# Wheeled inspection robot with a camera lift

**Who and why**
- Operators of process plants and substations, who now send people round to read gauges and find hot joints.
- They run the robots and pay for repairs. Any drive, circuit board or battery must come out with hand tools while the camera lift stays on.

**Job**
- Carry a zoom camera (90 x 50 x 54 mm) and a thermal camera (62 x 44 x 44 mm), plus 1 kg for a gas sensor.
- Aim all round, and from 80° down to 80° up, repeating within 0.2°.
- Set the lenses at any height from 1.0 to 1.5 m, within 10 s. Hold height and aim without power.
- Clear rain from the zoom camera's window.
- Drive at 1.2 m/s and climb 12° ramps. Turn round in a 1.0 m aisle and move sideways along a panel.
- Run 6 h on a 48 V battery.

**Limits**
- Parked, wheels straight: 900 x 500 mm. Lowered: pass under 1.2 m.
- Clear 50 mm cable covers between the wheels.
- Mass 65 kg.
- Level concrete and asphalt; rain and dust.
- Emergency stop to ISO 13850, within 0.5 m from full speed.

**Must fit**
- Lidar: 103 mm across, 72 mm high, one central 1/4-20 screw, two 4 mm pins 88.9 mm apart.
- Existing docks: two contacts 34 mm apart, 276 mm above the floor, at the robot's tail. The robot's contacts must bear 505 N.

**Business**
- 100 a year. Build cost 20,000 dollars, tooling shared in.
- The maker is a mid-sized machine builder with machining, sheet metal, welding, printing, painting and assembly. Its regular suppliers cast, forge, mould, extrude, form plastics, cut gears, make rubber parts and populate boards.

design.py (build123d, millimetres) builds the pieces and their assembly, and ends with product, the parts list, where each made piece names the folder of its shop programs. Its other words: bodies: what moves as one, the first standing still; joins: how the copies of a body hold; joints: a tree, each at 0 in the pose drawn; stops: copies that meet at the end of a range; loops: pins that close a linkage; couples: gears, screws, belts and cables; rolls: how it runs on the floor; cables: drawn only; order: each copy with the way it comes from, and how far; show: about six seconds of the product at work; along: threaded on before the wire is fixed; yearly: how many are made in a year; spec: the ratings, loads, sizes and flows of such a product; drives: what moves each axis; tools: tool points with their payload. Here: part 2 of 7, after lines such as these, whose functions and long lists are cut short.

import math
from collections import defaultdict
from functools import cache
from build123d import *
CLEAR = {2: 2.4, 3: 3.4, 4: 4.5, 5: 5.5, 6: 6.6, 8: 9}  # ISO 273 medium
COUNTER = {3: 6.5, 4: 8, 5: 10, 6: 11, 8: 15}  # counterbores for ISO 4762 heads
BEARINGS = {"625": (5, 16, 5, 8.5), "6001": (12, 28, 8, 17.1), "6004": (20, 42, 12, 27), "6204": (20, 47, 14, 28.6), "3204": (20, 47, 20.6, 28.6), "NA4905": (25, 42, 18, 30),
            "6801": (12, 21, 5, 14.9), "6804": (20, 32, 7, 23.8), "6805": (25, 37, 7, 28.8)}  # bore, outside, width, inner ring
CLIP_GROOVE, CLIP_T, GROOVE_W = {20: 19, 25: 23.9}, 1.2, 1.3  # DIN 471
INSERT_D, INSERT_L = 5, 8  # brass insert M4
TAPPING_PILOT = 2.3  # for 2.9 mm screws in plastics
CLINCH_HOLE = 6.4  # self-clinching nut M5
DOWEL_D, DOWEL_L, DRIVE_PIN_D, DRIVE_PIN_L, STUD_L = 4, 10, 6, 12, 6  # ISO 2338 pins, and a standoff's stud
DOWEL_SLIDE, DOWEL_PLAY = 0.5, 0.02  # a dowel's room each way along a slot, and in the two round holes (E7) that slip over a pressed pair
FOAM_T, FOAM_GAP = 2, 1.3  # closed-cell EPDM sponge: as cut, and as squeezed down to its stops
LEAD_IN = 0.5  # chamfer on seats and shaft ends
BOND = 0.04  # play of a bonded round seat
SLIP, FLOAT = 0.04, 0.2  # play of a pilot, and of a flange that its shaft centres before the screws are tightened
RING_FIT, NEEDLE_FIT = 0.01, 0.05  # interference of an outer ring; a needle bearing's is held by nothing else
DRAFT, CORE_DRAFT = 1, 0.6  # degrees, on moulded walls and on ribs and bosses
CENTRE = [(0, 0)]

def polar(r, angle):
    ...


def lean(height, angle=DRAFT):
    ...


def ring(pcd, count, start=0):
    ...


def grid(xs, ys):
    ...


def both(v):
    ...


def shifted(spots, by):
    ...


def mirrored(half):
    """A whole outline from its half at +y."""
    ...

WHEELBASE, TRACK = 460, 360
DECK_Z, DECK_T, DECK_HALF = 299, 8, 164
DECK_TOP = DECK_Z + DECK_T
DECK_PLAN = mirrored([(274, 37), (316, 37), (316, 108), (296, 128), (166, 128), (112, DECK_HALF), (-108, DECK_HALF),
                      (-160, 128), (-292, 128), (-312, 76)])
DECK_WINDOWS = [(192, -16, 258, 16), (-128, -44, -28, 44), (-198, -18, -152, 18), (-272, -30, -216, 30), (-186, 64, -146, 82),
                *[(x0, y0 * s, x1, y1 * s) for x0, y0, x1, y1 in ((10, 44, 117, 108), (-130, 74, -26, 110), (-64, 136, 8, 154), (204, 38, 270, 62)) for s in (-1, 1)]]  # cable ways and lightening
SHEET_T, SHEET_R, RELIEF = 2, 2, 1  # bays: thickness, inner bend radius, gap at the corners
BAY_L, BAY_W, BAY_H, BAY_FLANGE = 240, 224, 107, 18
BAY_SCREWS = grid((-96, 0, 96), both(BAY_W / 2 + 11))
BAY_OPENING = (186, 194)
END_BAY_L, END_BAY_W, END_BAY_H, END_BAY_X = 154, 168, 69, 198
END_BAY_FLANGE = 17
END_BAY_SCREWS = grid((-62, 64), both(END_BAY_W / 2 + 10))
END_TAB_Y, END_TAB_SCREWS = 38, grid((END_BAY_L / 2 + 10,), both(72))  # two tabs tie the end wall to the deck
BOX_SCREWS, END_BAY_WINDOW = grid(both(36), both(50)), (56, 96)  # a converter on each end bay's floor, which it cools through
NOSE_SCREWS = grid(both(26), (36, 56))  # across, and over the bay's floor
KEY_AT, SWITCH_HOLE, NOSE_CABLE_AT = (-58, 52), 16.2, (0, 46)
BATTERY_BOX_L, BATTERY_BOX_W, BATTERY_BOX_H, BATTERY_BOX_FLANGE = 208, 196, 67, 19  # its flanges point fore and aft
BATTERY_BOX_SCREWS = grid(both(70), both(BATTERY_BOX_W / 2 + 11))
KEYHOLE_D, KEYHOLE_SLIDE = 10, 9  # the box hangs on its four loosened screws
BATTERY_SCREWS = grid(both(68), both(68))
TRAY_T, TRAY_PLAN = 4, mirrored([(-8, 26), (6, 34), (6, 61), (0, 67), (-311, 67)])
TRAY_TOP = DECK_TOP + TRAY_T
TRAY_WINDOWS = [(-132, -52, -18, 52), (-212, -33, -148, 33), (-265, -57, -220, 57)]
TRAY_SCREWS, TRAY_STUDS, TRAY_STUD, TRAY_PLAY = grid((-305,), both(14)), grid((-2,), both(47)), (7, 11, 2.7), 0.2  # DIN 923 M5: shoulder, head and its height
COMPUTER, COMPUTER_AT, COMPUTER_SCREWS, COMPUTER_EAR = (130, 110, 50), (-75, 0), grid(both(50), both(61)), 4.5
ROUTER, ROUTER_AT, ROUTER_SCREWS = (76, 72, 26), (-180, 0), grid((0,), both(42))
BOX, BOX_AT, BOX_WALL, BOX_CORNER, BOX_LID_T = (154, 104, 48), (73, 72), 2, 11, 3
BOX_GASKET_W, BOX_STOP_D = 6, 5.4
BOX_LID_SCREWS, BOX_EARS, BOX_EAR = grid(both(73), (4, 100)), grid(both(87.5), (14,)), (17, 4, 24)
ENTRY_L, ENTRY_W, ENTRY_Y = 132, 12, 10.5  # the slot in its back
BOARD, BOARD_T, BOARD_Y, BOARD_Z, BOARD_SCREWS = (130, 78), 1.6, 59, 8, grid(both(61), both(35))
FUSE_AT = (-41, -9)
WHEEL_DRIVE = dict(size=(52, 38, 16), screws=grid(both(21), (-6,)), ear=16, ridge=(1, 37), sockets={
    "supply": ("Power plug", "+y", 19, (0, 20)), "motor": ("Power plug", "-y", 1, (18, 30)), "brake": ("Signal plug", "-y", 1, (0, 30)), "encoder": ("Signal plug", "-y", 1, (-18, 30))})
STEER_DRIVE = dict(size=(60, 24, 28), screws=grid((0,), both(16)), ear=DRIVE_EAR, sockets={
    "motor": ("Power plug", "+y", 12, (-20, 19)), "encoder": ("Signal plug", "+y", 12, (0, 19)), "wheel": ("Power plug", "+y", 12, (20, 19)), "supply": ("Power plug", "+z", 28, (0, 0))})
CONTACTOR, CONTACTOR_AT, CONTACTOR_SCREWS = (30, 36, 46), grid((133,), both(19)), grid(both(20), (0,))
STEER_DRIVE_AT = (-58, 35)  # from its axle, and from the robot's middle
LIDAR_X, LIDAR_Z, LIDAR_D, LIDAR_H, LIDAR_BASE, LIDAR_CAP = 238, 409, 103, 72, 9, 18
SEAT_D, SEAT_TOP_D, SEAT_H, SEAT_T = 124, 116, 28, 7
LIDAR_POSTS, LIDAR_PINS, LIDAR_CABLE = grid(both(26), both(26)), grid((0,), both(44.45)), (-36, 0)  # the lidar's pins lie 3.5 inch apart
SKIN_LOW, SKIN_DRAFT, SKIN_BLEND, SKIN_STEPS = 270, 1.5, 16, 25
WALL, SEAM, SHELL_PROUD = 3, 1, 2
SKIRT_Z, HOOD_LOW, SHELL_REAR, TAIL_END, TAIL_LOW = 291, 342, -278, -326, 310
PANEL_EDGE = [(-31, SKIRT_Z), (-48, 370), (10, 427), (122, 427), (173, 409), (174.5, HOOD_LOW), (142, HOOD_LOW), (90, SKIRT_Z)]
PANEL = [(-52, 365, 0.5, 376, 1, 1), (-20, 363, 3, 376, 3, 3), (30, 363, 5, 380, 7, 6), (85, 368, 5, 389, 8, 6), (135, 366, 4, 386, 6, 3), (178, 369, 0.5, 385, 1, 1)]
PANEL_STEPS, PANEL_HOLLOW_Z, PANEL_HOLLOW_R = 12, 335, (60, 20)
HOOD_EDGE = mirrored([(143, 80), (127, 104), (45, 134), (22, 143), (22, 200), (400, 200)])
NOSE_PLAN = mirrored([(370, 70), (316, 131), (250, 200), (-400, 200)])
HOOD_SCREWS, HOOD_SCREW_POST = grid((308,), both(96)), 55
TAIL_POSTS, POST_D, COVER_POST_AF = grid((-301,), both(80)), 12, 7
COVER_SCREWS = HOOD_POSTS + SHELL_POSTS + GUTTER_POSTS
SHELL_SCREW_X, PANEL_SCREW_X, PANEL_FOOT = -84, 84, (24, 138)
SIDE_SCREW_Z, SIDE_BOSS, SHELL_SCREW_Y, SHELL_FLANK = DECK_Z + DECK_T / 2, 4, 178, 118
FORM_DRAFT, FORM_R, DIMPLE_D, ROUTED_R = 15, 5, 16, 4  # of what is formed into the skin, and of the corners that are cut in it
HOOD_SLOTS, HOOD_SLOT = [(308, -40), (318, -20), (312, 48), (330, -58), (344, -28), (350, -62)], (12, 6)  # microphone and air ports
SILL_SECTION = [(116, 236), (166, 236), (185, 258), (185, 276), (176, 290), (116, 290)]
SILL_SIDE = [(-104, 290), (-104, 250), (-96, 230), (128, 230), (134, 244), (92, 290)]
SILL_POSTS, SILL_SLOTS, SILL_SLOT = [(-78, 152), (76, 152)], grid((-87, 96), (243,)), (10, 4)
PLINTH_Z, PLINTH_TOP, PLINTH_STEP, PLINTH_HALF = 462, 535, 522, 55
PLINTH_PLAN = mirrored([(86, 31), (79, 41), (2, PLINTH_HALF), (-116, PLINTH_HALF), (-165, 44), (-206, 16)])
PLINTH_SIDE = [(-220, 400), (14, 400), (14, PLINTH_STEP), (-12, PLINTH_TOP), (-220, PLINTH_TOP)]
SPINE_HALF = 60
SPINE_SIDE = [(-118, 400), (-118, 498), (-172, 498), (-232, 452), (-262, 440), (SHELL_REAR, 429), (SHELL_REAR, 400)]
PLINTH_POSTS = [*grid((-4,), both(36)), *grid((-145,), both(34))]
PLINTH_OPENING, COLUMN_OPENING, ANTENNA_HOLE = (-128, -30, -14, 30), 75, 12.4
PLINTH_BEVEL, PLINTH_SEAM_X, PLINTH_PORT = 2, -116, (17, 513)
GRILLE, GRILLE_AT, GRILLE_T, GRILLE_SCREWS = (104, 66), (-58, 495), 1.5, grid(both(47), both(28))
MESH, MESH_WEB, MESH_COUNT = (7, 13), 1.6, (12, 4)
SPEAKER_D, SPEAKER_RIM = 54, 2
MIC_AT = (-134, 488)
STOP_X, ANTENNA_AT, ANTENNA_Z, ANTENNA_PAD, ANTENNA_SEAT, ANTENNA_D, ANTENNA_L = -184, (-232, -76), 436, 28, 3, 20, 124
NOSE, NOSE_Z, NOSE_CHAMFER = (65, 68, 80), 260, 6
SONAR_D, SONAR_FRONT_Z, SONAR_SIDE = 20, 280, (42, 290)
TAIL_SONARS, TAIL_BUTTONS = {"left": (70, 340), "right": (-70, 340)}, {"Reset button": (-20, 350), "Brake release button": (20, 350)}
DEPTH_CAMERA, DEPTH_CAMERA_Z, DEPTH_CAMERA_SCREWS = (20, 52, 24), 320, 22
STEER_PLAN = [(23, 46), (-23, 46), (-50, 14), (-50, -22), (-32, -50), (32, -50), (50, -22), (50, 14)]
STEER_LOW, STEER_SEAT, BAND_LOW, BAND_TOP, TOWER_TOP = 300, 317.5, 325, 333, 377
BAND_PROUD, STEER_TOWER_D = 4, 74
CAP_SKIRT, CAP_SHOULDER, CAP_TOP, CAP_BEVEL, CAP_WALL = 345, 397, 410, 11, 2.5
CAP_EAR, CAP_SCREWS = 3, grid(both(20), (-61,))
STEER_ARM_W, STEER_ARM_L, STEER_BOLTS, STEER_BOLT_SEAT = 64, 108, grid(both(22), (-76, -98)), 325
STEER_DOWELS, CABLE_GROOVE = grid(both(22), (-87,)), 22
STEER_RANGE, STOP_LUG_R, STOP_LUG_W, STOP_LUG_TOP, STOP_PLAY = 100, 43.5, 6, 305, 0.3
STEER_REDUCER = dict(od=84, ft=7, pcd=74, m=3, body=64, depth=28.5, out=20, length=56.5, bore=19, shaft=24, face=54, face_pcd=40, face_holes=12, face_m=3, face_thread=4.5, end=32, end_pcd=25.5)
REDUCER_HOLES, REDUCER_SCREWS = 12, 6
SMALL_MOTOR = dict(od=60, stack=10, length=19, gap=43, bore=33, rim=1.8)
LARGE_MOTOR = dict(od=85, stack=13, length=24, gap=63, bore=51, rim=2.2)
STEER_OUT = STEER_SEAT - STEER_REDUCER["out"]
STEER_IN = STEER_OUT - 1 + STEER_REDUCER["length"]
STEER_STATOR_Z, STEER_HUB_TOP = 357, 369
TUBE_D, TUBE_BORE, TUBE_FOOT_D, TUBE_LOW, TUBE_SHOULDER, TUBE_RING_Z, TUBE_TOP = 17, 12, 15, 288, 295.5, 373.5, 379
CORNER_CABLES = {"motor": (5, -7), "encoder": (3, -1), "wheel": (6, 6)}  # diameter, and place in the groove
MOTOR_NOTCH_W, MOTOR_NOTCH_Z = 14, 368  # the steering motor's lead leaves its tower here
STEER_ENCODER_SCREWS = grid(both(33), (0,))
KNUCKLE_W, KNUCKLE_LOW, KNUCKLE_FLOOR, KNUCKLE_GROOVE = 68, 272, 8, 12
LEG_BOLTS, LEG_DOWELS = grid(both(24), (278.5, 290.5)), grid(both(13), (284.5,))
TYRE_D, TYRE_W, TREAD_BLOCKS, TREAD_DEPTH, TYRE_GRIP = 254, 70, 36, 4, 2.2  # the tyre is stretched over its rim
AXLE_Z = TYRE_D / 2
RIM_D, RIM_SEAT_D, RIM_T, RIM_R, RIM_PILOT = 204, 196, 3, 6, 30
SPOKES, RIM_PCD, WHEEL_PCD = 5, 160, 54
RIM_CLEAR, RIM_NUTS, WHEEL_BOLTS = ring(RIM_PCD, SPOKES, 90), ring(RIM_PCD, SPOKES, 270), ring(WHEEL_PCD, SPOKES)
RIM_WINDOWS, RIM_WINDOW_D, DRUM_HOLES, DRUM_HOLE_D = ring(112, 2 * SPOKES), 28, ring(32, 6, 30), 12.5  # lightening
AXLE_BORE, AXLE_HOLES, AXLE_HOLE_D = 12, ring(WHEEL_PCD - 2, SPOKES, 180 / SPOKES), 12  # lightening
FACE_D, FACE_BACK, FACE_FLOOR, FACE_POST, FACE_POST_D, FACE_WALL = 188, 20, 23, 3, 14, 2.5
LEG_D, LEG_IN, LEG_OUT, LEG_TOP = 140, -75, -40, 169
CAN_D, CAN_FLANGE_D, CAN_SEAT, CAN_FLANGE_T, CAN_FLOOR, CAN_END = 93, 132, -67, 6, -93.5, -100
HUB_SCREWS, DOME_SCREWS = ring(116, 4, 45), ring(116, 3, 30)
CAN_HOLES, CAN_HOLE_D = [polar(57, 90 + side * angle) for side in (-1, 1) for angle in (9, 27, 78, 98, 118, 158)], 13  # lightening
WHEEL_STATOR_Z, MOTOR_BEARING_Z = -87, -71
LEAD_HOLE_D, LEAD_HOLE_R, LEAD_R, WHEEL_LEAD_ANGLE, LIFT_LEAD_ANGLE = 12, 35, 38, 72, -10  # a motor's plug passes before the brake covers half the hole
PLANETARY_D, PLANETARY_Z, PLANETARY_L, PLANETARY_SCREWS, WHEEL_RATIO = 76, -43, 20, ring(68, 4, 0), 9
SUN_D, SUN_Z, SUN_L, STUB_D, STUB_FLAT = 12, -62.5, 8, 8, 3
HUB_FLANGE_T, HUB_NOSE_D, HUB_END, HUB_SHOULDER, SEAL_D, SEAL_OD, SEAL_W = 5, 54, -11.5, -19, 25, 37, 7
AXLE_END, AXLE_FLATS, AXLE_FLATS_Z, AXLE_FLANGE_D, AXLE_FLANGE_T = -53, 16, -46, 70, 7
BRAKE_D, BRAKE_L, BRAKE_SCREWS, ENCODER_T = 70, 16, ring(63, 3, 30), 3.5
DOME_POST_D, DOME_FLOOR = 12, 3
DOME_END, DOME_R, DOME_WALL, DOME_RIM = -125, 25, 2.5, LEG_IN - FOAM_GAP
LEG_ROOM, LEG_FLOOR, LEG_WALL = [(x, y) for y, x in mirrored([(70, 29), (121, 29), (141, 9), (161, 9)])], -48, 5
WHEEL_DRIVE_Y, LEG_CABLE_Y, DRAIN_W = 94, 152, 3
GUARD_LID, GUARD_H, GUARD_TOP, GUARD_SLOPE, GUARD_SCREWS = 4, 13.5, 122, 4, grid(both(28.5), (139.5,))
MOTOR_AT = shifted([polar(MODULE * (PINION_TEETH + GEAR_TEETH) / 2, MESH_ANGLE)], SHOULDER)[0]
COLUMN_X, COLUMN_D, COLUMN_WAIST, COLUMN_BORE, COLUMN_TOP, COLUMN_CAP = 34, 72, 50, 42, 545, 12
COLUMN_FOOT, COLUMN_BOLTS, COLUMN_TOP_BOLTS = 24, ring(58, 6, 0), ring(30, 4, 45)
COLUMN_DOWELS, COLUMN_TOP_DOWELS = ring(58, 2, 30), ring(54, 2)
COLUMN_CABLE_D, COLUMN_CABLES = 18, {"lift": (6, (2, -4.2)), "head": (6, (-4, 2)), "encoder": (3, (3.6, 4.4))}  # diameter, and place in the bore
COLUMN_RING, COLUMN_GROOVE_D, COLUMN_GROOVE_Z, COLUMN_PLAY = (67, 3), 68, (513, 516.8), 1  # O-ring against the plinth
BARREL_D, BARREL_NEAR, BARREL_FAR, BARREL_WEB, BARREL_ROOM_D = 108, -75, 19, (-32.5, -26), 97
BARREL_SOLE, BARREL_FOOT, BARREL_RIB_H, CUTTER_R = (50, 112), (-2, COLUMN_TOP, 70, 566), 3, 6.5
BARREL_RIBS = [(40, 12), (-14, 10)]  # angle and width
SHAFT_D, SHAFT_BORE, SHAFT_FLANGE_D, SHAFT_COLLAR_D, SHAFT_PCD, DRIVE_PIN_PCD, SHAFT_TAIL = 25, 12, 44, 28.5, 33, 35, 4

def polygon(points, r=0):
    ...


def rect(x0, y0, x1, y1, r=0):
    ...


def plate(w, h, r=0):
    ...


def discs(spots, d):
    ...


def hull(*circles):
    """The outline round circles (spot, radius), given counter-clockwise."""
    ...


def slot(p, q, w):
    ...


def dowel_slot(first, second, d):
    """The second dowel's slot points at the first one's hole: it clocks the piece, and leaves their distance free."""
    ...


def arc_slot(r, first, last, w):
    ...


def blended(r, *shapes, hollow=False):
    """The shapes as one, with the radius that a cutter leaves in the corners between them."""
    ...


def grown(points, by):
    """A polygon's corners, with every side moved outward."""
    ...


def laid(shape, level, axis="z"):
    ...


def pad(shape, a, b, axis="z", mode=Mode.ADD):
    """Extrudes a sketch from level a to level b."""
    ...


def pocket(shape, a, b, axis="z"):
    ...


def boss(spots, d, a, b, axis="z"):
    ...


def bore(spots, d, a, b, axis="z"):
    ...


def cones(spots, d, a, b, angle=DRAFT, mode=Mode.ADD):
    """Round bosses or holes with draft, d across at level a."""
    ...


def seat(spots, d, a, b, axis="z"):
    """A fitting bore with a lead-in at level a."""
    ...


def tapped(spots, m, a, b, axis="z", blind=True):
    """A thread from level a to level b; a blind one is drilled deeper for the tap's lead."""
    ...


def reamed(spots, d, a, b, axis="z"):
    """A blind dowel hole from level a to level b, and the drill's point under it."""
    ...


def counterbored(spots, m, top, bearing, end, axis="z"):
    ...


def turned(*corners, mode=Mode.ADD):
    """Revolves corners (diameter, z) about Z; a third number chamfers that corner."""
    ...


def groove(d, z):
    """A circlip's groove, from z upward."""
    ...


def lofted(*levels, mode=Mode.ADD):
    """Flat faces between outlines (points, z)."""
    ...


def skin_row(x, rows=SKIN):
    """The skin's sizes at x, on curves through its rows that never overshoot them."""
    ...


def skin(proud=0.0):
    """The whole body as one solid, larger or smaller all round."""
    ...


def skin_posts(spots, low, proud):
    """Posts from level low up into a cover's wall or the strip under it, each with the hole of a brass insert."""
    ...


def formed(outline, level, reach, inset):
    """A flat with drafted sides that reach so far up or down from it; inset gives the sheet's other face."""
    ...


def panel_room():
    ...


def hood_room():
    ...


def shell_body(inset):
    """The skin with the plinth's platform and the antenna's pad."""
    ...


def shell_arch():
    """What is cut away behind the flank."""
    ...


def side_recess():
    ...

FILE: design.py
def make_shell():
    with BuildPart() as shell:
        add(shell_body(0))
        pad(rect(SHELL_REAR, SKIRT_Z, 200, 500) - shell_arch(), -200, 200, "y", Mode.INTERSECT)
        add(shell_body(WALL), mode=Mode.SUBTRACT)
        pocket(hood_room(), 250, 500)
        for side in (-1, 1):
            pocket(panel_room(), side * SHELL_FLANK, side * 200, "y")
            pocket(side_recess(), side * SHELL_SCREW_Y, side * 200, "y")
            bore([(SHELL_SCREW_X, SIDE_SCREW_Z)], CLEAR[4], side * DECK_HALF, side * 200, "y")
        bore(PLINTH_POSTS, CLEAR[4], 440, 470)
        pocket(rect(*PLINTH_OPENING, 8), 440, 470)  # cable way
        bore([(COLUMN_X, 0)], COLUMN_OPENING, 440, 470)
        bore([ANTENNA_AT], ANTENNA_HOLE, 400, 450)
    return shell.part


def hood_body(inset):
    """The skin with its nose cut back, and a dimple for each of the two screws."""
    levels = [(grown(NOSE_PLAN, -inset - lean(z - HOOD_LOW, SKIN_DRAFT)), z) for z in (SKIN_LOW + 10, 470)]
    with BuildPart(mode=Mode.PRIVATE) as body:
        add(skin(-inset))
        lofted(*levels, mode=Mode.INTERSECT)
        for spot in HOOD_SCREWS:
            add(formed(lambda by: discs([spot], DIMPLE_D + 2 * by), DECK_TOP + HOOD_SCREW_POST, 30, WALL - inset), mode=Mode.SUBTRACT)
    return body.part


def hood_slots():
    return [slot(*grid((x,), (y - HOOD_SLOT[0] / 2, y + HOOD_SLOT[0] / 2)), HOOD_SLOT[1]) for x, y in HOOD_SLOTS]


def make_hood():
    with BuildPart() as hood:
        add(hood_body(0))
        pad(polygon(HOOD_EDGE, ROUTED_R), HOOD_LOW, 500, mode=Mode.INTERSECT)
        add(hood_body(WALL), mode=Mode.SUBTRACT)
        for side in (-1, 1):
            pocket(panel_room(), side * 100, side * 200, "y")
        bore(HOOD_SCREWS, CLEAR[4], HOOD_LOW, 400)
        bore([(LIDAR_X, 0)], SEAT_D + 2, 360, 470)
        for port in hood_slots():
            pocket(port, HOOD_LOW + 6, 420)
    return hood.part


@cache
def panel_body(inset):
    """The left flank, drawn out to a sharp crease at the waist, with a hollow above and below it."""
    sections, (lower, upper) = [], PANEL_HOLLOW_R
    for k in range(PANEL_STEPS):
        x = PANEL[0][0] + (PANEL[-1][0] - PANEL[0][0]) * k / (PANEL_STEPS - 1)
        (deck, top, shoulder, high, belly, mid), (waist, out, hollow, sunk, tucked) = skin_row(x), skin_row(x, PANEL)
        slope, foot = belly + (shoulder - belly) * (hollow - mid) / (high - mid), SKIRT_Z - 2 * WALL
        flank = [(belly + lean(mid - foot, SKIN_DRAFT), foot), (belly - tucked, PANEL_HOLLOW_Z), (belly + out, waist), (slope - sunk, hollow), (shoulder, high), (deck, top), (0, top), (0, foot)]
        sections.append(laid(polygon(grown(flank, -inset), [0, lower + inset, 0, upper + inset, SKIN_BLEND - inset, 0, 0, 0]), x, "x").wire())
    return Solid.make_loft(sections)


def make_left_side_panel():
    screw, mouth, (x, y) = (PANEL_SCREW_X, SIDE_SCREW_Z), (PANEL_SCREW_X - 6, SKIRT_Z - 4), PANEL_FOOT
    with BuildPart(mode=Mode.PRIVATE) as room:
        add(panel_body(WALL))
        pocket(slot(screw, mouth, 15), DECK_HALF, 200, "y")
        pocket(rect(x - POST_D / 2, y - POST_D / 2, x + POST_D / 2, 200), DECK_TOP, DECK_TOP + INSERT_L + 4)  # foot
    with BuildPart() as panel:
        add(panel_body(0))
        pad(polygon(PANEL_EDGE, ROUTED_R - SEAM), 101, 200, "y", Mode.INTERSECT)
        add(room.part, mode=Mode.SUBTRACT)
        pocket(slot(screw, mouth, COUNTER[4] + 0.5), DECK_HALF + SIDE_BOSS, 200, "y")
        bore([screw], CLEAR[4], DECK_HALF, 200, "y")
        bore([PANEL_FOOT], INSERT_D, DECK_TOP, DECK_TOP + INSERT_L + 4)
    return panel.part


def make_right_side_panel():
    with BuildPart() as panel:
        add(make_left_side_panel())
        mirror(about=Plane.XZ, mode=Mode.REPLACE)
    return panel.part


def make_tail_cover():
    front = SHELL_REAR - SEAM
    ridge = [(front, 340), (front, SPINE_SIDE[-2][1] - 1), (TAIL_END + 2, 402), (TAIL_END + 2, 340)]
    with BuildPart(mode=Mode.PRIVATE) as room:
        add(skin(SHELL_PROUD - WALL))
        pad(plate(400, 1000), TAIL_END + WALL, 0, "x", Mode.INTERSECT)
        pad(polygon([(max(x, front + 1) if x > front - WALL - 1 else x, z) for x, z in grown(ridge, -WALL)]), *both(SPINE_HALF - 8 - WALL), "y")
    with BuildPart() as tail:
        add(skin(SHELL_PROUD))
        pad(rect(-200, TAIL_LOW, 200, 500), TAIL_END, front, "x", Mode.INTERSECT)
        pad(polygon(ridge), *both(SPINE_HALF - 8), "y")
        add(room.part, mode=Mode.SUBTRACT)
        add(skin_posts(TAIL_POSTS, DECK_TOP, SHELL_PROUD))
        bore(TAIL_SONARS.values(), SONAR_D + 0.2, TAIL_END, TAIL_END + WALL, "x")
        bore(TAIL_BUTTONS.values(), SWITCH_HOLE, TAIL_END, TAIL_END + WALL, "x")
    return tail.part


def make_left_sill():
    with BuildPart(mode=Mode.PRIVATE) as room:
        pad(polygon([(100, 239), *grown(SILL_SECTION, -WALL)[1:5], (100, 287)], 9), -120, 150, "x")
        pad(polygon(grown(SILL_SIDE, -WALL)), 90, 200, "y", Mode.INTERSECT)
    with BuildPart() as sill:
        pad(polygon(SILL_SECTION), -120, 150, "x")
        fillet([e for e in sill.edges().filter_by(Axis.X) if e.center().Y > 150], 12)
        pad(polygon(SILL_SIDE, 6), 90, 200, "y", Mode.INTERSECT)
        add(room.part, mode=Mode.SUBTRACT)
        boss(SILL_POSTS, 16, 237, DECK_Z)
        counterbored(SILL_POSTS, 5, 230, DECK_Z - 5, DECK_Z)
        for spot in SILL_SLOTS:
            pocket(slot(*shifted(grid(both(SILL_SLOT[0] / 2), (0,)), spot), SILL_SLOT[1]), 162, 200, "y")
    return sill.part


def make_right_sill():
    with BuildPart() as sill:
        add(make_left_sill())
        mirror(about=Plane.XZ, mode=Mode.REPLACE)
    return sill.part


def plinth_block(inset, low, top):
    with BuildPart(mode=Mode.PRIVATE) as block:
        pad(polygon(grown(PLINTH_PLAN, -inset), 5 - inset), low, top - inset)
        if not inset:
            chamfer(block.edges().group_by(Axis.Z)[-1], PLINTH_BEVEL)
    return block.part


def plinth_body(inset, low):
    with BuildPart(mode=Mode.PRIVATE) as body:
        add(plinth_block(inset, low, PLINTH_TOP))
        pad(polygon(grown(PLINTH_SIDE, -inset)), -70, 70, "y", Mode.INTERSECT)
        add(plinth_block(inset, low, PLINTH_STEP))
        pad(polygon(grown([(x, low if z == 400 else z) for x, z in SPINE_SIDE], -inset)), inset - SPINE_HALF, SPINE_HALF - inset, "y")
    return body.part


def make_plinth():
    with BuildPart(mode=Mode.PRIVATE) as seam:
        pad(rect(-SPINE_HALF, 400, SPINE_HALF, PLINTH_TOP), PLINTH_SEAM_X, PLINTH_SEAM_X + SEAM, "x")
        add(plinth_body(0.8, 385), mode=Mode.SUBTRACT)
    with BuildPart(mode=Mode.PRIVATE) as sleeve:
        boss([(COLUMN_X, 0)], COLUMN_D + COLUMN_PLAY + 2 * WALL, COLUMN_GROOVE_Z[0] - 3, PLINTH_TOP)  # round the column's O-ring
        boss(PLINTH_POSTS, POST_D, PLINTH_Z, PLINTH_TOP)
        add(plinth_body(1, 395), mode=Mode.INTERSECT)
    with BuildPart() as plinth:
        add(plinth_body(0, 395))
        add(seam.part, mode=Mode.SUBTRACT)
        add(plinth_body(WALL, 385), mode=Mode.SUBTRACT)
        add(skin(SHELL_PROUD + 0.6), mode=Mode.SUBTRACT)
        add(sleeve.part)
        bore(PLINTH_POSTS, INSERT_D, PLINTH_Z, PLINTH_Z + INSERT_L + 3)
        bore([(COLUMN_X, 0)], COLUMN_D + COLUMN_PLAY, 500, PLINTH_STEP - 1)
        cones([(COLUMN_X, 0)], COLUMN_D + COLUMN_PLAY, PLINTH_STEP - 1, PLINTH_TOP, -8, Mode.SUBTRACT)
        bore([(STOP_X, 0)], SWITCH_HOLE, PLINTH_TOP - WALL, PLINTH_TOP)
        for side in (-1, 1):
            face, screws = side * PLINTH_HALF, shifted(GRILLE_SCREWS, GRILLE_AT)
            boss(screws, 8, face - side * 1, face - side * 11, "y")
            bore(screws, TAPPING_PILOT, face, face - side * 11, "y")
            boss([GRILLE_AT], SPEAKER_D + 6, face - side * 1, face - side * 5, "y")
            bore([GRILLE_AT], SPEAKER_D + 0.4, face, face - side * SPEAKER_RIM, "y")
            bore([GRILLE_AT], SPEAKER_D - 5, face, face - side * 5, "y")
            bore([PLINTH_PORT], 3, face, face - side * 4, "y")
            bore([MIC_AT], 14, side * SPINE_HALF, side * (SPINE_HALF - 1.5), "y")
            bore([MIC_AT], 6, side * SPINE_HALF, side * (SPINE_HALF - WALL - 1), "y")
    return plinth.part


def mesh_holes():
    (w, h), (across, up) = MESH, MESH_COUNT
    spots = [((i - (across - 1 - odd) / 2) * w, (j - (up - 1 - odd) / 2) * h) for odd in (0, 1) for i in range(across - odd) for j in range(up - odd)]
    diamond = grown([(w / 2, 0), (0, h / 2), (-w / 2, 0), (0, -h / 2)], -MESH_WEB / 2)
    return [shifted(diamond, spot) for spot in spots]


def make_grille():
    with BuildPart() as grille:
        with BuildSketch():
            RectangleRounded(*GRILLE, 3)
            add([polygon(hole) for hole in mesh_holes()], mode=Mode.SUBTRACT)
        extrude(amount=GRILLE_T)
        bore(GRILLE_SCREWS, CLEAR[3], 0, GRILLE_T)
    return grille.part


def make_nose():
    length, width, height = NOSE
    plan = mirrored([(length, width / 2 - NOSE_CHAMFER), (length - NOSE_CHAMFER, width / 2), (0, width / 2)])
    screws = [(y, DECK_Z - END_BAY_H + z) for y, z in NOSE_SCREWS]
    with BuildPart() as nose:
        pad(polygon(plan), NOSE_Z, NOSE_Z + height)
        pocket(polygon([(x if x > WALL + 1 else -1, y) for x, y in grown(plan, -WALL)]), NOSE_Z + WALL, NOSE_Z + height - WALL)
        boss(screws, POST_D, 0, 16, "x")
        bore(screws, INSERT_D, 0, INSERT_L + 3, "x")
        bore([(0, SONAR_FRONT_Z)], SONAR_D + 0.2, length, length - WALL, "x")
        pocket(rect(-17, DEPTH_CAMERA_Z - 8, 17, DEPTH_CAMERA_Z + 8, 4), length, length - WALL, "x")
        bore(grid(both(DEPTH_CAMERA_SCREWS), (DEPTH_CAMERA_Z,)), CLEAR[3], length, length - WALL, "x")
        x, z = SONAR_SIDE
        for side in (-1, 1):
            pocket(rect(x - 14, z - 22, x + 14, z + 22, 2), side * width / 2, side * (width / 2 - 1), "y")
        bore([SONAR_SIDE], SONAR_D + 0.2, -width / 2, width / 2, "y")
    return nose.part


# ================================================================ frame
def steer_bolts():
    return [(sx * WHEELBASE / 2 + x, sy * (TRACK / 2 + y)) for sx in (-1, 1) for sy in (-1, 1) for x, y in STEER_BOLTS]


def steer_drives(end):
    """Where an axle's two steering drives stand; their sockets face forward."""
    x, y = STEER_DRIVE_AT
    return grid((x + (WHEELBASE if end == "front" else -WHEELBASE) / 2,), both(y))


def steer_drive_screws(end):
    return [(x + v, y - u) for x, y in steer_drives(end) for u, v in STEER_DRIVE["screws"]]


def box_ears(side):
    return [(BOX_AT[0] + x, side * (BOX_AT[1] + z)) for x, z in BOX_EARS]


def steer_dowels():
    return [[(sx * (WHEELBASE / 2 - x), sy * (TRACK / 2 + y)) for x, y in STEER_DOWELS] for sx in (-1, 1) for sy in (-1, 1)]


def deck_dowels():
    """In pairs: the first stands in a reamed hole, the second in a slot."""
    return [*steer_dowels(), shifted(COLUMN_DOWELS, (COLUMN_X, 0))]


def contactor_screws():
    return [spot for centre in CONTACTOR_AT for spot in shifted(CONTACTOR_SCREWS, centre)]


def deck_threads():
    """The deck's tapped holes, by their size."""
    return {3: steer_drive_screws("front"),
            4: [*TRAY_SCREWS, *contactor_screws(), *HOOD_SCREWS],
            5: [*BAY_SCREWS, *[(side * (END_BAY_X + x), y) for side in (-1, 1) for x, y in END_BAY_SCREWS + END_TAB_SCREWS], *mirrored(SILL_POSTS), *box_ears(-1), *box_ears(1), *TRAY_STUDS],
            6: steer_bolts()}


def deck_outline():
    with BuildSketch(mode=Mode.PRIVATE) as outline:
        add(polygon(DECK_PLAN, 4))
        add([rect(*window, 8) for window in DECK_WINDOWS], mode=Mode.SUBTRACT)
        add(discs([(COLUMN_X, 0)], 32), mode=Mode.SUBTRACT)
        add(discs(shifted(COLUMN_BOLTS, (COLUMN_X, 0)), CLEAR[8]), mode=Mode.SUBTRACT)
    return outline.sketch


def make_deck_plate():
    with BuildPart() as deck:
        pad(deck_outline(), DECK_Z, DECK_TOP)
        for m, spots in deck_threads().items():
            tapped(spots, m, DECK_TOP, DECK_Z, blind=False)
        bore([*COVER_SCREWS, *TAIL_POSTS, *mirrored([PANEL_FOOT])], CLEAR[4], DECK_Z, DECK_TOP)
        bore(shifted(LIDAR_POSTS, (LIDAR_X, 0)), CLEAR[5], DECK_Z, DECK_TOP)
        for first, second in deck_dowels():
            bore([first], DRIVE_PIN_D, DECK_Z, DECK_TOP)
            pocket(dowel_slot(first, second, DRIVE_PIN_D), DECK_Z, DECK_TOP)
        for side in (-1, 1):
            tapped(grid((SHELL_SCREW_X, PANEL_SCREW_X), (SIDE_SCREW_Z,)), 4, side * DECK_HALF, side * (DECK_HALF - 11), "y")
    return deck.part


def tray_outline():
    """Its two flared forks slide under the heads of the deck's studs."""
    half = TRAY_STUD[0] / 2 + TRAY_PLAY
    fork = mirrored([(10, half + 3), (4, half), (-half - 1, half)])
    with BuildSketch(mode=Mode.PRIVATE) as outline:
        add(polygon(TRAY_PLAN, 3))
        add([*[rect(*window, 8) for window in TRAY_WINDOWS], *[polygon(shifted(fork, stud), 1.5) for stud in TRAY_STUDS]], mode=Mode.SUBTRACT)
    return outline.sketch


def make_service_tray():
    with BuildPart() as drawer:
        pad(tray_outline(), DECK_TOP, TRAY_TOP)
        tapped([*shifted(COMPUTER_SCREWS, COMPUTER_AT), *shifted(ROUTER_SCREWS, ROUTER_AT)], 4, TRAY_TOP, DECK_TOP, blind=False)
        tapped(steer_drive_screws("rear"), 3, TRAY_TOP, DECK_TOP, blind=False)
        bore(TRAY_SCREWS, CLEAR[4], DECK_TOP, TRAY_TOP)
    return drawer.part


def bent(points):
    """The section of a sheet whose middle runs through the points."""
    with BuildSketch(mode=Mode.PRIVATE) as section:
        with BuildLine():
            middle = FilletPolyline(*points, radius=SHEET_R + SHEET_T / 2, mode=Mode.PRIVATE).wire()
            faces = [middle.offset_2d(SHEET_T / 2, side=side, closed=False) for side in (Side.LEFT, Side.RIGHT)]
            add(faces)
            for end in (middle @ 0, middle @ 1):
                Line(*[face.vertices().sort_by_distance(end)[0] for face in faces])
        make_face()
    return section.sketch


def tray(length, width, height, flange, ends):
    """Sheet folded to a floor on z = 0, two sides with flanges turned outward, and end walls at the given signs of x."""
    t, bend = SHEET_T, SHEET_R + SHEET_T
    side = [(width / 2 + flange, height - t / 2), (width / 2 - t / 2, height - t / 2), (width / 2 - t / 2, t / 2)]
    x0, x1 = (sign * (length / 2 - bend - RELIEF if sign in ends else length / 2) for sign in (-1, 1))
    pad(bent([*side, *[(-y, z) for y, z in reversed(side)]]), x0, x1, "x")
    for sign in ends:
        wall = [(0, t / 2), (sign * (length / 2 - t / 2), t / 2), (sign * (length / 2 - t / 2), height - RELIEF)]
        pad(bent(wall), *both(width / 2 - bend - RELIEF), "y")


def make_centre_bay():
    with BuildPart() as bay:
        tray(BAY_L, BAY_W, BAY_H, BAY_FLANGE, (-1, 1))
        pocket(plate(*BAY_OPENING, 4), 0, SHEET_T)  # the battery stands up through the floor
        bore(BAY_SCREWS, CLEAR[5], BAY_H - SHEET_T, BAY_H)
        bore([(y, x) for x, y in BATTERY_BOX_SCREWS], CLINCH_HOLE, 0, SHEET_T)
    return bay.part


def keyhole(x, y):
    return slot((x, y), (x - KEYHOLE_SLIDE, y), CLEAR[5]) + discs([(x - KEYHOLE_SLIDE, y)], KEYHOLE_D)


def make_battery_box():
    with BuildPart() as box:
        tray(BATTERY_BOX_L, BATTERY_BOX_W, BATTERY_BOX_H, BATTERY_BOX_FLANGE, (-1, 1))
        for spot in BATTERY_BOX_SCREWS:
            pocket(keyhole(*spot), BATTERY_BOX_H - SHEET_T, BATTERY_BOX_H)
        bore(BATTERY_SCREWS, CLEAR[6], 0, SHEET_T)
    return box.part


def make_end_bay():
    face, bend, middle = END_BAY_L / 2, SHEET_R + SHEET_T, SHEET_T / 2
    root = END_BAY_H - bend - 2 * RELIEF
    tab = bent([(face - middle, root), (face - middle, END_BAY_H - middle), (face + END_BAY_FLANGE, END_BAY_H - middle)])
    with BuildPart() as bay:
        tray(END_BAY_L, END_BAY_W, END_BAY_H, END_BAY_FLANGE, (1,))
        for side in (-1, 1):
            pocket(rect(face - SHEET_T, root, face, END_BAY_H), side * (END_TAB_Y - SHEET_T), side * END_BAY_W / 2, "y")
            pad(tab, side * END_TAB_Y, side * (END_BAY_W / 2 - bend - RELIEF), "y")
        bore(END_BAY_SCREWS + END_TAB_SCREWS, CLEAR[5], END_BAY_H - SHEET_T, END_BAY_H)
        bore(BOX_SCREWS, CLEAR[4], 0, SHEET_T)
        pocket(plate(*END_BAY_WINDOW, 8), 0, SHEET_T)
        bore(NOSE_SCREWS, CLEAR[4], face - SHEET_T, face, "x")
        bore([KEY_AT, NOSE_CABLE_AT], SWITCH_HOLE, face - SHEET_T, face, "x")
    return bay.part


def make_lidar_seat():
    low = -SEAT_H
    with BuildPart() as dish:
        turned((0, 0), (SEAT_TOP_D, 0, 1.5), (SEAT_D, low), (SEAT_D - 8, low), (SEAT_TOP_D - 8, -SEAT_T), (0, -SEAT_T))
        bore(CENTRE, CLEAR[6], 0, -SEAT_T)  # for the lidar's 1/4-20 UNC screw
        bore([LIDAR_CABLE], 12, 0, -SEAT_T)
        bore(LIDAR_PINS, DOWEL_D, 0, -DOWEL_L / 2)
        tapped(LIDAR_POSTS, 5, 0, -SEAT_T, blind=False)
    return dish.part


def box_outline():
    length, height, _ = BOX
    return rect(-length / 2, 0, length / 2, height, 3)


def box_room(inset=0):
    """Its corners are left standing for the lid's screws."""
    x, y, c = BOX[0] / 2 - BOX_WALL, BOX[1] / 2 - BOX_WALL, BOX_CORNER
    return polygon(grown(shifted(mirrored([(x, y - c), (x - c, y), (c - x, y), (-x, y - c)]), (0, BOX[1] / 2)), -inset), 8.5 - inset)

def entry_outline(by=0.0):
    return slot(*grid(both((ENTRY_L - ENTRY_W) / 2 + 3), (ENTRY_Y,)), ENTRY_W + by)


def make_board_box():
    (length, height, deep), (reach, thick, wide), screws = BOX, BOX_EAR, shifted(BOARD_SCREWS, (0, BOARD_Y))
    with BuildPart() as box:
        pad(box_outline(), 0, deep)
        pad(blended(5.5, box_outline(), rect(-length / 2 - reach, 0, length / 2 + reach, thick)), 0, wide)
        pocket(box_room(), deep, BOARD_Z)
        (x, low), (_, high) = screws[-2:]
        for room in (rect(5 - x, low - 5, x - 5, height - BOX_WALL, 8.5), rect(BOX_WALL - length / 2, low + 5, length / 2 - BOX_WALL, high - 5, 8.5)):  # the board rests on its corners
            pocket(room, BOARD_Z, BOX_WALL)
        pocket(entry_outline(), 0, BOARD_Z)
        tapped(screws, 3, BOARD_Z, 2.5)
        boss(BOX_LID_SCREWS, BOX_STOP_D, deep, deep + FOAM_GAP)  # the lid is screwed down on these
        tapped(BOX_LID_SCREWS, 3, deep + FOAM_GAP, deep - 7)
        bore(BOX_EARS, CLEAR[5], 0, thick, "y")
    return box.part


def make_board_box_lid():
    with BuildPart() as lid:
        pad(box_outline(), 0, BOX_LID_T)
        bore(BOX_LID_SCREWS, CLEAR[3], 0, BOX_LID_T)
    return lid.part


def make_board_box_gasket():
    """It sticks to the lid, and the box's rim sinks 0.7 into it; that bows the lid by 0.1."""
    with BuildPart() as gasket:
        pad(box_outline(), 0, FOAM_T)
        pocket(box_room(BOX_GASKET_W - BOX_WALL), 0, FOAM_T)
        bore(BOX_LID_SCREWS, BOX_STOP_D, 0, FOAM_T)
    return gasket.part


def make_power_board():
    with BuildPart() as board:
        pad(plate(*BOARD), 0, BOARD_T)
        bore(BOARD_SCREWS, 3.2, 0, BOARD_T)
        bore([FUSE_AT], 2.4, 0, BOARD_T)  # for the fuse holder's peg
    return board.part


def make_control_board():
    with BuildPart() as board:
        pad(plate(*BOARD), 0, BOARD_T)
        bore(BOARD_SCREWS, 3.2, 0, BOARD_T)
    return board.part


# ================================================================ steering
def reducer_screws(pcd):
    return ring(pcd, REDUCER_SCREWS)


def housing_plan(proud):
    """The eight-sided outline, run out into the arm that lies on the deck."""
    plan, half = grown(STEER_PLAN, proud), STEER_ARM_W / 2
    (x0, y0), (x1, y1) = plan[6], plan[5]
    root = y0 + (y1 - y0) * (half - x0) / (x1 - x0)
    return polygon([*plan[:4], (-half, root), (-half, -STEER_ARM_L), (half, -STEER_ARM_L), (half, root), *plan[6:]], [2, 2, 2, 2, 7, 6, 6, 7, 2, 2])


def make_steering_housing():
    r, motor = STEER_REDUCER, SMALL_MOTOR
    with BuildPart() as housing:
        pad(housing_plan(0), STEER_LOW, BAND_LOW)
        pocket(rect(-STEER_ARM_W, -STEER_ARM_L, STEER_ARM_W, STEER_PLAN[4][1]), STEER_LOW, DECK_TOP)
        pad(housing_plan(BAND_PROUD), BAND_LOW, BAND_TOP)
        boss(CENTRE, STEER_TOWER_D, BAND_TOP, TOWER_TOP)  # the motor's tower
        bore(CENTRE, r["od"] + 1, STEER_LOW, STEER_SEAT)
        seat(CENTRE, r["body"], STEER_SEAT, STEER_SEAT + r["depth"] + 1)
        seat(CENTRE, motor["od"] + BOND, STEER_SEAT + r["depth"] + 1, STEER_STATOR_Z + motor["stack"])
        bore(CENTRE, motor["od"] - 2, STEER_STATOR_Z, TOWER_TOP)
        pocket(slot(*grid(CORNER_CABLES["motor"][1:], (-STEER_TOWER_D / 2, 0)), MOTOR_NOTCH_W), MOTOR_NOTCH_Z, TOWER_TOP)
        pocket(rect(-14, 6 - STEER_ARM_L, 14, -54, 6.5), DECK_TOP, BAND_LOW - 6)  # lightening
        pocket(arc_slot(STOP_LUG_R, 270 - STEER_RANGE, 270 + STEER_RANGE, STOP_LUG_W + 2 * STOP_PLAY), STEER_LOW, STOP_LUG_TOP + 0.5)  # its ends stop the knuckle's lug
        tapped(ring(r["pcd"], REDUCER_HOLES), 3, STEER_SEAT, STEER_SEAT + 7)
        bore(STEER_DOWELS, DRIVE_PIN_D, BAND_TOP, DECK_TOP)
        tapped(STEER_ENCODER_SCREWS, 3, TOWER_TOP, TOWER_TOP - 6)
        tapped(CAP_SCREWS, 4, BAND_TOP, BAND_TOP - 10)
        counterbored(STEER_BOLTS, 6, BAND_TOP, STEER_BOLT_SEAT, DECK_TOP)
        pocket(rect(-CABLE_GROOVE / 2, -STEER_ARM_L - 10, CABLE_GROOVE / 2, -STEER_TOWER_D / 2 - 3, 6.5), BAND_TOP, BAND_LOW - 2)
    return housing.part


def cap_body(inset):
    plan, drop = lambda by, z: (grown(STEER_PLAN, by - inset), z), 0.4 * inset
    with BuildPart(mode=Mode.PRIVATE) as body:
        lofted(plan(BAND_PROUD, BAND_TOP), plan(BAND_PROUD - 0.1, BAND_TOP + 4 - drop), plan(0.5, CAP_SKIRT - drop), plan(0.5 - lean(CAP_SHOULDER - CAP_SKIRT), CAP_SHOULDER - drop),
               plan(inset - drop - CAP_BEVEL, CAP_TOP - inset))
    return body.part


def make_steering_cap():
    half = CABLE_GROOVE / 2
    with BuildPart() as cap:
        add(cap_body(0))
        for x, y in CAP_SCREWS:
            pad(slot((x, y), (x, -50), 12), BAND_TOP, BAND_TOP + CAP_EAR)
        add(cap_body(CAP_WALL), mode=Mode.SUBTRACT)
        bore(CAP_SCREWS, CLEAR[4], BAND_TOP, BAND_TOP + CAP_EAR)
        pocket(polygon([(-half - 1, BAND_TOP - 4), (half + 1, BAND_TOP - 4), (half, BAND_TOP + 9), (-half, BAND_TOP + 9)], 3), -60, -40, "y")  # for the cables
    return cap.part


def make_steering_rotor_hub():
    r, seat_d, shoulder = STEER_REDUCER, SMALL_MOTOR["bore"] - BOND, STEER_STATOR_Z - 2
    with BuildPart() as hub:
        turned((r["bore"], STEER_IN), (r["end"] + SLIP, STEER_IN), (r["end"] + SLIP, STEER_IN - 3, LEAD_IN), (38, STEER_IN - 3), (38, shoulder),
               (seat_d, shoulder), (seat_d, STEER_HUB_TOP, LEAD_IN), (r["bore"], STEER_HUB_TOP))
        bore(ring(r["end_pcd"], 3), CLEAR[3], STEER_IN, STEER_HUB_TOP)
    return hub.part


def make_cable_tube():
    with BuildPart() as pipe:
        turned((TUBE_BORE, TUBE_LOW, LEAD_IN), (TUBE_FOOT_D - BOND, TUBE_LOW, 0.4), (TUBE_FOOT_D - BOND, TUBE_SHOULDER), (TUBE_D, TUBE_SHOULDER), (TUBE_D, TUBE_RING_Z),
               (TUBE_FOOT_D - BOND, TUBE_RING_Z), (TUBE_FOOT_D - BOND, TUBE_TOP, 0.4), (TUBE_BORE, TUBE_TOP, LEAD_IN))
    return pipe.part


def make_knuckle():
    r, half = STEER_REDUCER, KNUCKLE_W / 2
    with BuildPart() as knuckle:
        pad(hull(((0, 0), half), ((2 - half, LEG_OUT + 2), 2), ((half - 2, LEG_OUT + 2), 2)), KNUCKLE_LOW, STEER_OUT)
        boss(CENTRE, r["shaft"] + 5 - SLIP, STEER_OUT, STEER_OUT + 0.8)  # pilot in the reducer's output
        bore(CENTRE, r["shaft"] + 1, STEER_OUT + 1, TUBE_SHOULDER)
        seat(CENTRE, TUBE_FOOT_D, TUBE_SHOULDER, KNUCKLE_LOW)
        pocket(slot((0, -2), (0, LEG_OUT - 10), KNUCKLE_GROOVE), KNUCKLE_LOW, TUBE_LOW)
        bore(CENTRE, TUBE_FOOT_D + 2, KNUCKLE_LOW, TUBE_LOW)
        pad(blended(3.2, rect(-10, LEG_OUT, 10, -r["body"] / 2 - 1.5, 2), slot((0, LEG_OUT + 3), (0, -STOP_LUG_R), STOP_LUG_W)), STEER_OUT, STOP_LUG_TOP)  # stop lug
        counterbored(ring(r["face_pcd"], REDUCER_HOLES), r["face_m"], KNUCKLE_LOW, STEER_OUT - KNUCKLE_FLOOR, STEER_OUT)
        tapped(LEG_BOLTS, 6, LEG_OUT, LEG_OUT + 17, "y")
        reamed(LEG_DOWELS, DRIVE_PIN_D, LEG_OUT, LEG_OUT + DRIVE_PIN_L / 2 + 1, "y")
    return knuckle.part


# ================================================================ wheel drive
def about_axle(spots):
    return shifted(spots, (0, -AXLE_Z))


def make_wheel_leg():
    half, web, motor_bearing = KNUCKLE_W / 2, PLANETARY_Z - PLANETARY_L - 1, BEARINGS["6801"]
    with BuildPart() as leg:
        pad(blended(12, discs(CENTRE, LEG_D), rect(-half, 0, half, LEG_TOP, 3)), LEG_IN, LEG_OUT)
        seat(CENTRE, CAN_FLANGE_D, LEG_IN, CAN_SEAT)
        boss(CENTRE, 29, CAN_SEAT, MOTOR_BEARING_Z)
        seat(CENTRE, motor_bearing[1] - RING_FIT, MOTOR_BEARING_Z, MOTOR_BEARING_Z + motor_bearing[2])
        bore(CENTRE, 18, CAN_SEAT, web)
        seat(CENTRE, PLANETARY_D, LEG_OUT, web)
        for angle in range(0, 360, 90):
            pocket(arc_slot(53, angle - 28, angle + 28, 24), LEG_OUT, web)  # lightening, under the hub carrier
        pocket(polygon(LEG_ROOM, 8.5), LEG_IN, LEG_FLOOR)
        tapped(shifted(WHEEL_DRIVE["screws"], (0, WHEEL_DRIVE_Y)), 3, LEG_FLOOR, LEG_FLOOR + 5)
        tapped(GUARD_SCREWS, 3, LEG_IN, LEG_IN + 7)
        tapped(HUB_SCREWS, 5, LEG_OUT, CAN_SEAT, blind=False)
        bore(about_axle(LEG_BOLTS), CLEAR[6], LEG_IN, LEG_OUT)
        bore(about_axle(LEG_DOWELS), DRIVE_PIN_D + DOWEL_PLAY, LEG_OUT, LEG_OUT - DRIVE_PIN_L / 2 - 1)
        bore([(0, LEG_CABLE_Y)], SHAFT_BORE, LEG_FLOOR, LEG_OUT)
    return leg.part


def make_hub_carrier():
    seat_d, top = BEARINGS["6004"][1] - RING_FIT, LEG_OUT + HUB_FLANGE_T
    with BuildPart() as carrier:
        turned((seat_d, PLANETARY_Z, LEAD_IN), (PLANETARY_D - SLIP, PLANETARY_Z, LEAD_IN), (PLANETARY_D - SLIP, LEG_OUT), (CAN_FLANGE_D, LEG_OUT, LEAD_IN),
               (CAN_FLANGE_D, top, 1.5), (PLANETARY_D + 8, top), (PLANETARY_D, top + 4), (HUB_NOSE_D, top + 4), (HUB_NOSE_D, HUB_END, 1.5),
               (SEAL_OD, HUB_END, LEAD_IN), (SEAL_OD, HUB_SHOULDER), (seat_d, HUB_SHOULDER))
        bore(HUB_SCREWS, CLEAR[5], LEG_OUT, top)
        tapped(PLANETARY_SCREWS, 3, PLANETARY_Z, PLANETARY_Z + 8)
    return carrier.part


def make_axle():
    d, face = BEARINGS["6004"][0], -RIM_T
    with BuildPart() as axle:
        turned((0, AXLE_END), (d, AXLE_END, LEAD_IN), (d, HUB_SHOULDER), (SEAL_D, HUB_SHOULDER, 0.8), (SEAL_D, face - AXLE_FLANGE_T), (AXLE_FLANGE_D, face - AXLE_FLANGE_T, LEAD_IN),
               (AXLE_FLANGE_D, face, LEAD_IN), (RIM_PILOT - 0.3, face), (RIM_PILOT - 0.3, RIM_T + 1, 1), (AXLE_BORE, RIM_T + 1), (AXLE_BORE, PLANETARY_Z + 5), (0, PLANETARY_Z + 5))
        groove(d, PLANETARY_Z - GROOVE_W)
        for side in (-1, 1):
            pocket(rect(-d, side * (AXLE_FLATS - 0.06) / 2, d, side * d), AXLE_END, AXLE_FLATS_Z)
        tapped(WHEEL_BOLTS, 6, face, face - AXLE_FLANGE_T, blind=False)
        bore(AXLE_HOLES, AXLE_HOLE_D, face, face - AXLE_FLANGE_T)
    return axle.part


def make_motor_can():
    motor, bearing, flange = LARGE_MOTOR, BEARINGS["6801"], CAN_SEAT - CAN_FLANGE_T
    with BuildPart() as can:
        turned((motor["od"] + BOND, CAN_SEAT, LEAD_IN), (CAN_FLANGE_D - FLOAT, CAN_SEAT, LEAD_IN), (CAN_FLANGE_D - FLOAT, flange), (CAN_D, flange), (CAN_D, CAN_END, 1),
               (18, CAN_END), (18, CAN_FLOOR - bearing[2]), (bearing[1] - RING_FIT, CAN_FLOOR - bearing[2]), (bearing[1] - RING_FIT, CAN_FLOOR, LEAD_IN), (motor["od"] - 2.4, CAN_FLOOR),
               (motor["od"] - 2.4, WHEEL_STATOR_Z), (motor["od"] + BOND, WHEEL_STATOR_Z))
        bore(HUB_SCREWS, CLEAR[5], CAN_SEAT, flange)
        bore(CAN_HOLES, CAN_HOLE_D, CAN_SEAT, flange)
        tapped(DOME_SCREWS, 4, flange, CAN_SEAT, blind=False)
        tapped(BRAKE_SCREWS, 3, CAN_END, CAN_FLOOR, blind=False)
        bore([polar(LEAD_HOLE_R, WHEEL_LEAD_ANGLE)], LEAD_HOLE_D, CAN_END, CAN_FLOOR)
    return can.part


def make_motor_shaft():
    (d, _, wide, _), drum, stub = BEARINGS["6801"], LARGE_MOTOR["bore"] - BOND, STUB_D - 0.04
    low, high, end, nose = WHEEL_STATOR_Z - 2, MOTOR_BEARING_Z - 1, CAN_END - BRAKE_L, SUN_Z + SUN_L
    with BuildPart() as shaft:
        turned((0, end), (stub, end, 0.3), (stub, CAN_FLOOR - wide), (d, CAN_FLOOR - wide, LEAD_IN), (d, CAN_FLOOR), (14.5, CAN_FLOOR), (14.5, low - 1.5), (55, low - 1.5), (55, low),
               (drum, low), (drum, high, LEAD_IN), (14.5, high), (14.5, MOTOR_BEARING_Z), (d, MOTOR_BEARING_Z), (d, SUN_Z, LEAD_IN), (stub, SUN_Z), (stub, nose, 0.3), (0, nose))
        bore(DRUM_HOLES, DRUM_HOLE_D, high, low - 1.5)
        pocket(rect(-d, -d, 0.03 - STUB_FLAT, d), end, CAN_END)  # for the brake's hub
        pocket(rect(STUB_FLAT - 0.03, -d, d, d), SUN_Z, nose)  # for the sun wheel
    return shaft.part


def guard_plan(inset):
    """Round the leg's room, and on into the dome."""
    return [(x, y if y > LEG_D / 2 + LEG_WALL else LEG_D / 4) for x, y in grown(LEG_ROOM, LEG_WALL - inset)]


def dome_body(inset):
    lid = GUARD_LID - inset
    hump = lambda by: [(x, y) for y, x in mirrored([(LEG_D / 4, KNUCKLE_W / 2 - by), (GUARD_TOP - by, KNUCKLE_W / 2 - by)])]
    with BuildPart(mode=Mode.PRIVATE) as body:
        cones(CENTRE, LEG_D - 2 * inset, DOME_RIM, DOME_END + inset)
        fillet(body.edges().sort_by(Axis.Z)[0], DOME_R - inset)
        lofted((guard_plan(inset), DOME_RIM), (guard_plan(inset + lean(lid, 3)), DOME_RIM - lid))
        lofted((hump(inset), DOME_RIM), (hump(inset + GUARD_SLOPE), LEG_IN - GUARD_H + inset))  # over the drive and its plugs
    return body.part


def make_motor_dome():
    """Its posts and the feet of its ears bear on metal, and so set the gasket's squeeze."""
    flange = CAN_SEAT - CAN_FLANGE_T
    with BuildPart(mode=Mode.PRIVATE) as posts:
        cones(DOME_SCREWS, DOME_POST_D, flange, DOME_END, -CORE_DRAFT)
        add(dome_body(1), mode=Mode.INTERSECT)
        cones(DOME_SCREWS, DOME_POST_D, flange, DOME_RIM, -CORE_DRAFT)
    with BuildPart() as dome:
        add(dome_body(0))
        for x, y in GUARD_SCREWS:
            pad(slot((x, y), (x - math.copysign(8, x), y - 8), 9), DOME_RIM, DOME_RIM - DOME_FLOOR)
        boss(GUARD_SCREWS, 7, DOME_RIM, LEG_IN)
        add(dome_body(DOME_WALL), mode=Mode.SUBTRACT)
        add(posts.part)
        cones(DOME_SCREWS, COUNTER[4], flange - DOME_FLOOR, DOME_END, -CORE_DRAFT, Mode.SUBTRACT)
        bore(DOME_SCREWS, CLEAR[4], flange, flange - DOME_FLOOR)
        bore(GUARD_SCREWS, CLEAR[3], LEG_IN, DOME_RIM - DOME_FLOOR)
    return dome.part


def make_dome_gasket():
    with BuildPart() as gasket:
        pad(blended(2, discs(CENTRE, LEG_D), polygon(guard_plan(0))), 0, FOAM_T)
        pocket(blended(2, discs(CENTRE, CAN_FLANGE_D), polygon(guard_plan(LEG_WALL))), 0, FOAM_T)
        pocket(rect(-DRAIN_W / 2, -LEG_D, DRAIN_W / 2, 0), 0, FOAM_T)  # dew drains at the lowest point
    return gasket.part


def rim_bends():
    """The centres of a rim half's corner and of its flare."""
    wall = RIM_SEAT_D / 2 - RIM_T
    return (wall - RIM_R, RIM_T + RIM_R), (wall + RIM_R, TYRE_W / 2 - RIM_R)


def make_rim_half():
    (corner, flare), r = rim_bends(), RIM_R
    on = lambda centre, radius, *angles: [shifted([polar(radius, a)], centre)[0] for a in angles]
    with BuildPart() as rim:
        with BuildSketch(Plane.XZ):
            with BuildLine():
                inside, outside = on(corner, r, -90, -45, 0), on(corner, r + RIM_T, -90, -45, 0)
                lip, bead = on(flare, r, 180, 135, 90), on(flare, r - RIM_T, 180, 135, 90)
                for arc in (inside, outside, lip, bead):
                    ThreePointArc(*arc)
                Polyline(inside[0], (RIM_PILOT / 2, RIM_T), (RIM_PILOT / 2, 0), outside[0])
                Line(inside[2], lip[0])
                Line(outside[2], bead[0])
                Polyline(lip[2], (RIM_D / 2, lip[2][1]), (RIM_D / 2, bead[2][1]), bead[2])
            make_face()
        revolve(axis=Axis.Z)
        bore(WHEEL_BOLTS, CLEAR[6], 0, RIM_T)
        bore(RIM_CLEAR, CLEAR[5], 0, RIM_T)
        bore(RIM_WINDOWS, RIM_WINDOW_D, 0, RIM_T)
        bore(RIM_NUTS, CLINCH_HOLE, 0, RIM_T)
    return rim.part


def face_body(inset):
    """Five twin spokes, with a kite-shaped facet in each fork."""
    top, r, low = TYRE_W / 2, FACE_D / 2, FACE_FLOOR - inset
    turn = lambda points, angle: [tuple(Vector(p).rotate(Axis.Z, angle))[:2] for p in points]
    window = lambda by, rim: grown([(55 - 1.5 * by, 0), polar(rim, -20 - by), polar(rim, -7), polar(rim, 7), polar(rim, 20 + by)], inset)
    channel = lambda by: grown(mirrored([(r - 4 - 0.8 * by, 9), (44, 7), (24, 2)]), by + inset)
    facet = lambda by: grown([(16, 0), (38, -14), (54, 0), (38, 14)], -by - inset)
    rim = [(FACE_D - 2 * lean(top - FACE_BACK) - 2 * inset, top - 1.3 * inset), *([] if inset else [(FACE_D - 6, top)])]
    with BuildPart(mode=Mode.PRIVATE) as kite:
        lofted((facet(0), low - 1), (facet(1), top + 3))
        pad(polygon([(10, low - 1), (60, low - 1), (60, top + 3 - inset), (10, low + 3)]), -20, 20, "y", Mode.INTERSECT)
    with BuildPart(mode=Mode.PRIVATE) as body:
        turned((0, FACE_BACK), (FACE_D - 2 * inset, FACE_BACK), *rim, (FACE_D - 12, top - 4 - inset), (104, top - 1 - inset), (30, low + 2), (22, low + 4), (0, low + 4))
        for k in range(SPOKES):
            fork, twin = 90 + 360 * k / SPOKES, 270 + 360 * k / SPOKES
            add(kite.part, rotation=(0, 0, fork))
            lofted((turn(window(-2, r - 4.6), fork), FACE_BACK - 1), (turn(window(2, r - 3), fork), top + 4), mode=Mode.SUBTRACT)
            lofted((turn(channel(0), twin), low), (turn(channel(2.5), twin), top + 1), mode=Mode.SUBTRACT)
    return body.part


def make_wheel_face():
    with BuildPart() as face:
        add(face_body(0))
        add(face_body(FACE_WALL), mode=Mode.SUBTRACT)
        cones(RIM_NUTS, FACE_POST_D, RIM_T, FACE_FLOOR - 1, -DRAFT)
        cones(RIM_NUTS, COUNTER[5], RIM_T + FACE_POST, TYRE_W / 2, -DRAFT, Mode.SUBTRACT)
        bore(RIM_NUTS, CLEAR[5], RIM_T, RIM_T + FACE_POST)
    return face.part


# ================================================================ shoulder
def make_column():
    foot, neck, (low, high) = DECK_TOP + COLUMN_FOOT, PLINTH_STEP - 14, COLUMN_GROOVE_Z
    with BuildPart() as column:
        turned((COLUMN_BORE, DECK_TOP), (COLUMN_D, DECK_TOP, LEAD_IN), (COLUMN_D, foot, 2), (COLUMN_WAIST, foot),
               (COLUMN_WAIST, neck - 26), (COLUMN_D, neck), (COLUMN_D, COLUMN_TOP, 1), (COLUMN_CABLE_D, COLUMN_TOP), (COLUMN_CABLE_D, COLUMN_TOP - COLUMN_CAP), (COLUMN_BORE, COLUMN_TOP - COLUMN_CAP))
        turned((COLUMN_GROOVE_D, low), (COLUMN_D + 1, low), (COLUMN_D + 1, high), (COLUMN_GROOVE_D, high), mode=Mode.SUBTRACT)
        tapped(COLUMN_BOLTS, 8, DECK_TOP, DECK_TOP + 15)
        bore(COLUMN_TOP_BOLTS, CLEAR[6], COLUMN_TOP, COLUMN_TOP - COLUMN_CAP)
        reamed(COLUMN_DOWELS, DRIVE_PIN_D, DECK_TOP, DECK_TOP + DRIVE_PIN_L / 2 + 1)
        reamed(COLUMN_TOP_DOWELS, DRIVE_PIN_D, COLUMN_TOP, COLUMN_TOP - DRIVE_PIN_L / 2 - 1)
    return column.part


def about_motor(spots):
    return shifted(spots, (-MOTOR_AT[0], -MOTOR_AT[1]))


def barrel_rib(angle, wide):
    reach = BARREL_D / 2 + CUTTER_R
    flanks = [polar(reach, angle + side * math.degrees((wide / 2 + CUTTER_R - 1) / reach)) for side in (-1, 1)]
    with BuildSketch(mode=Mode.PRIVATE) as rib:
        add(polygon([(0, 0), *flanks]))
        Circle(BARREL_D / 2 + BARREL_RIB_H, mode=Mode.INTERSECT)
        add(discs(flanks, 2 * CUTTER_R), mode=Mode.SUBTRACT)
    return rib.sketch


def ribs(axis, a, b):
    """They run the whole length of barrel, tower and lid."""
    for rib in BARREL_RIBS:
        pad(Pos(axis) * barrel_rib(*rib), a, b, "y")


def barrel_outline(proud):
    rear, front = about_motor(grid(BARREL_SOLE, (COLUMN_TOP + 4,)))
    return hull((CENTRE[0], BARREL_D / 2 + proud), (rear, 4), (front, 4))
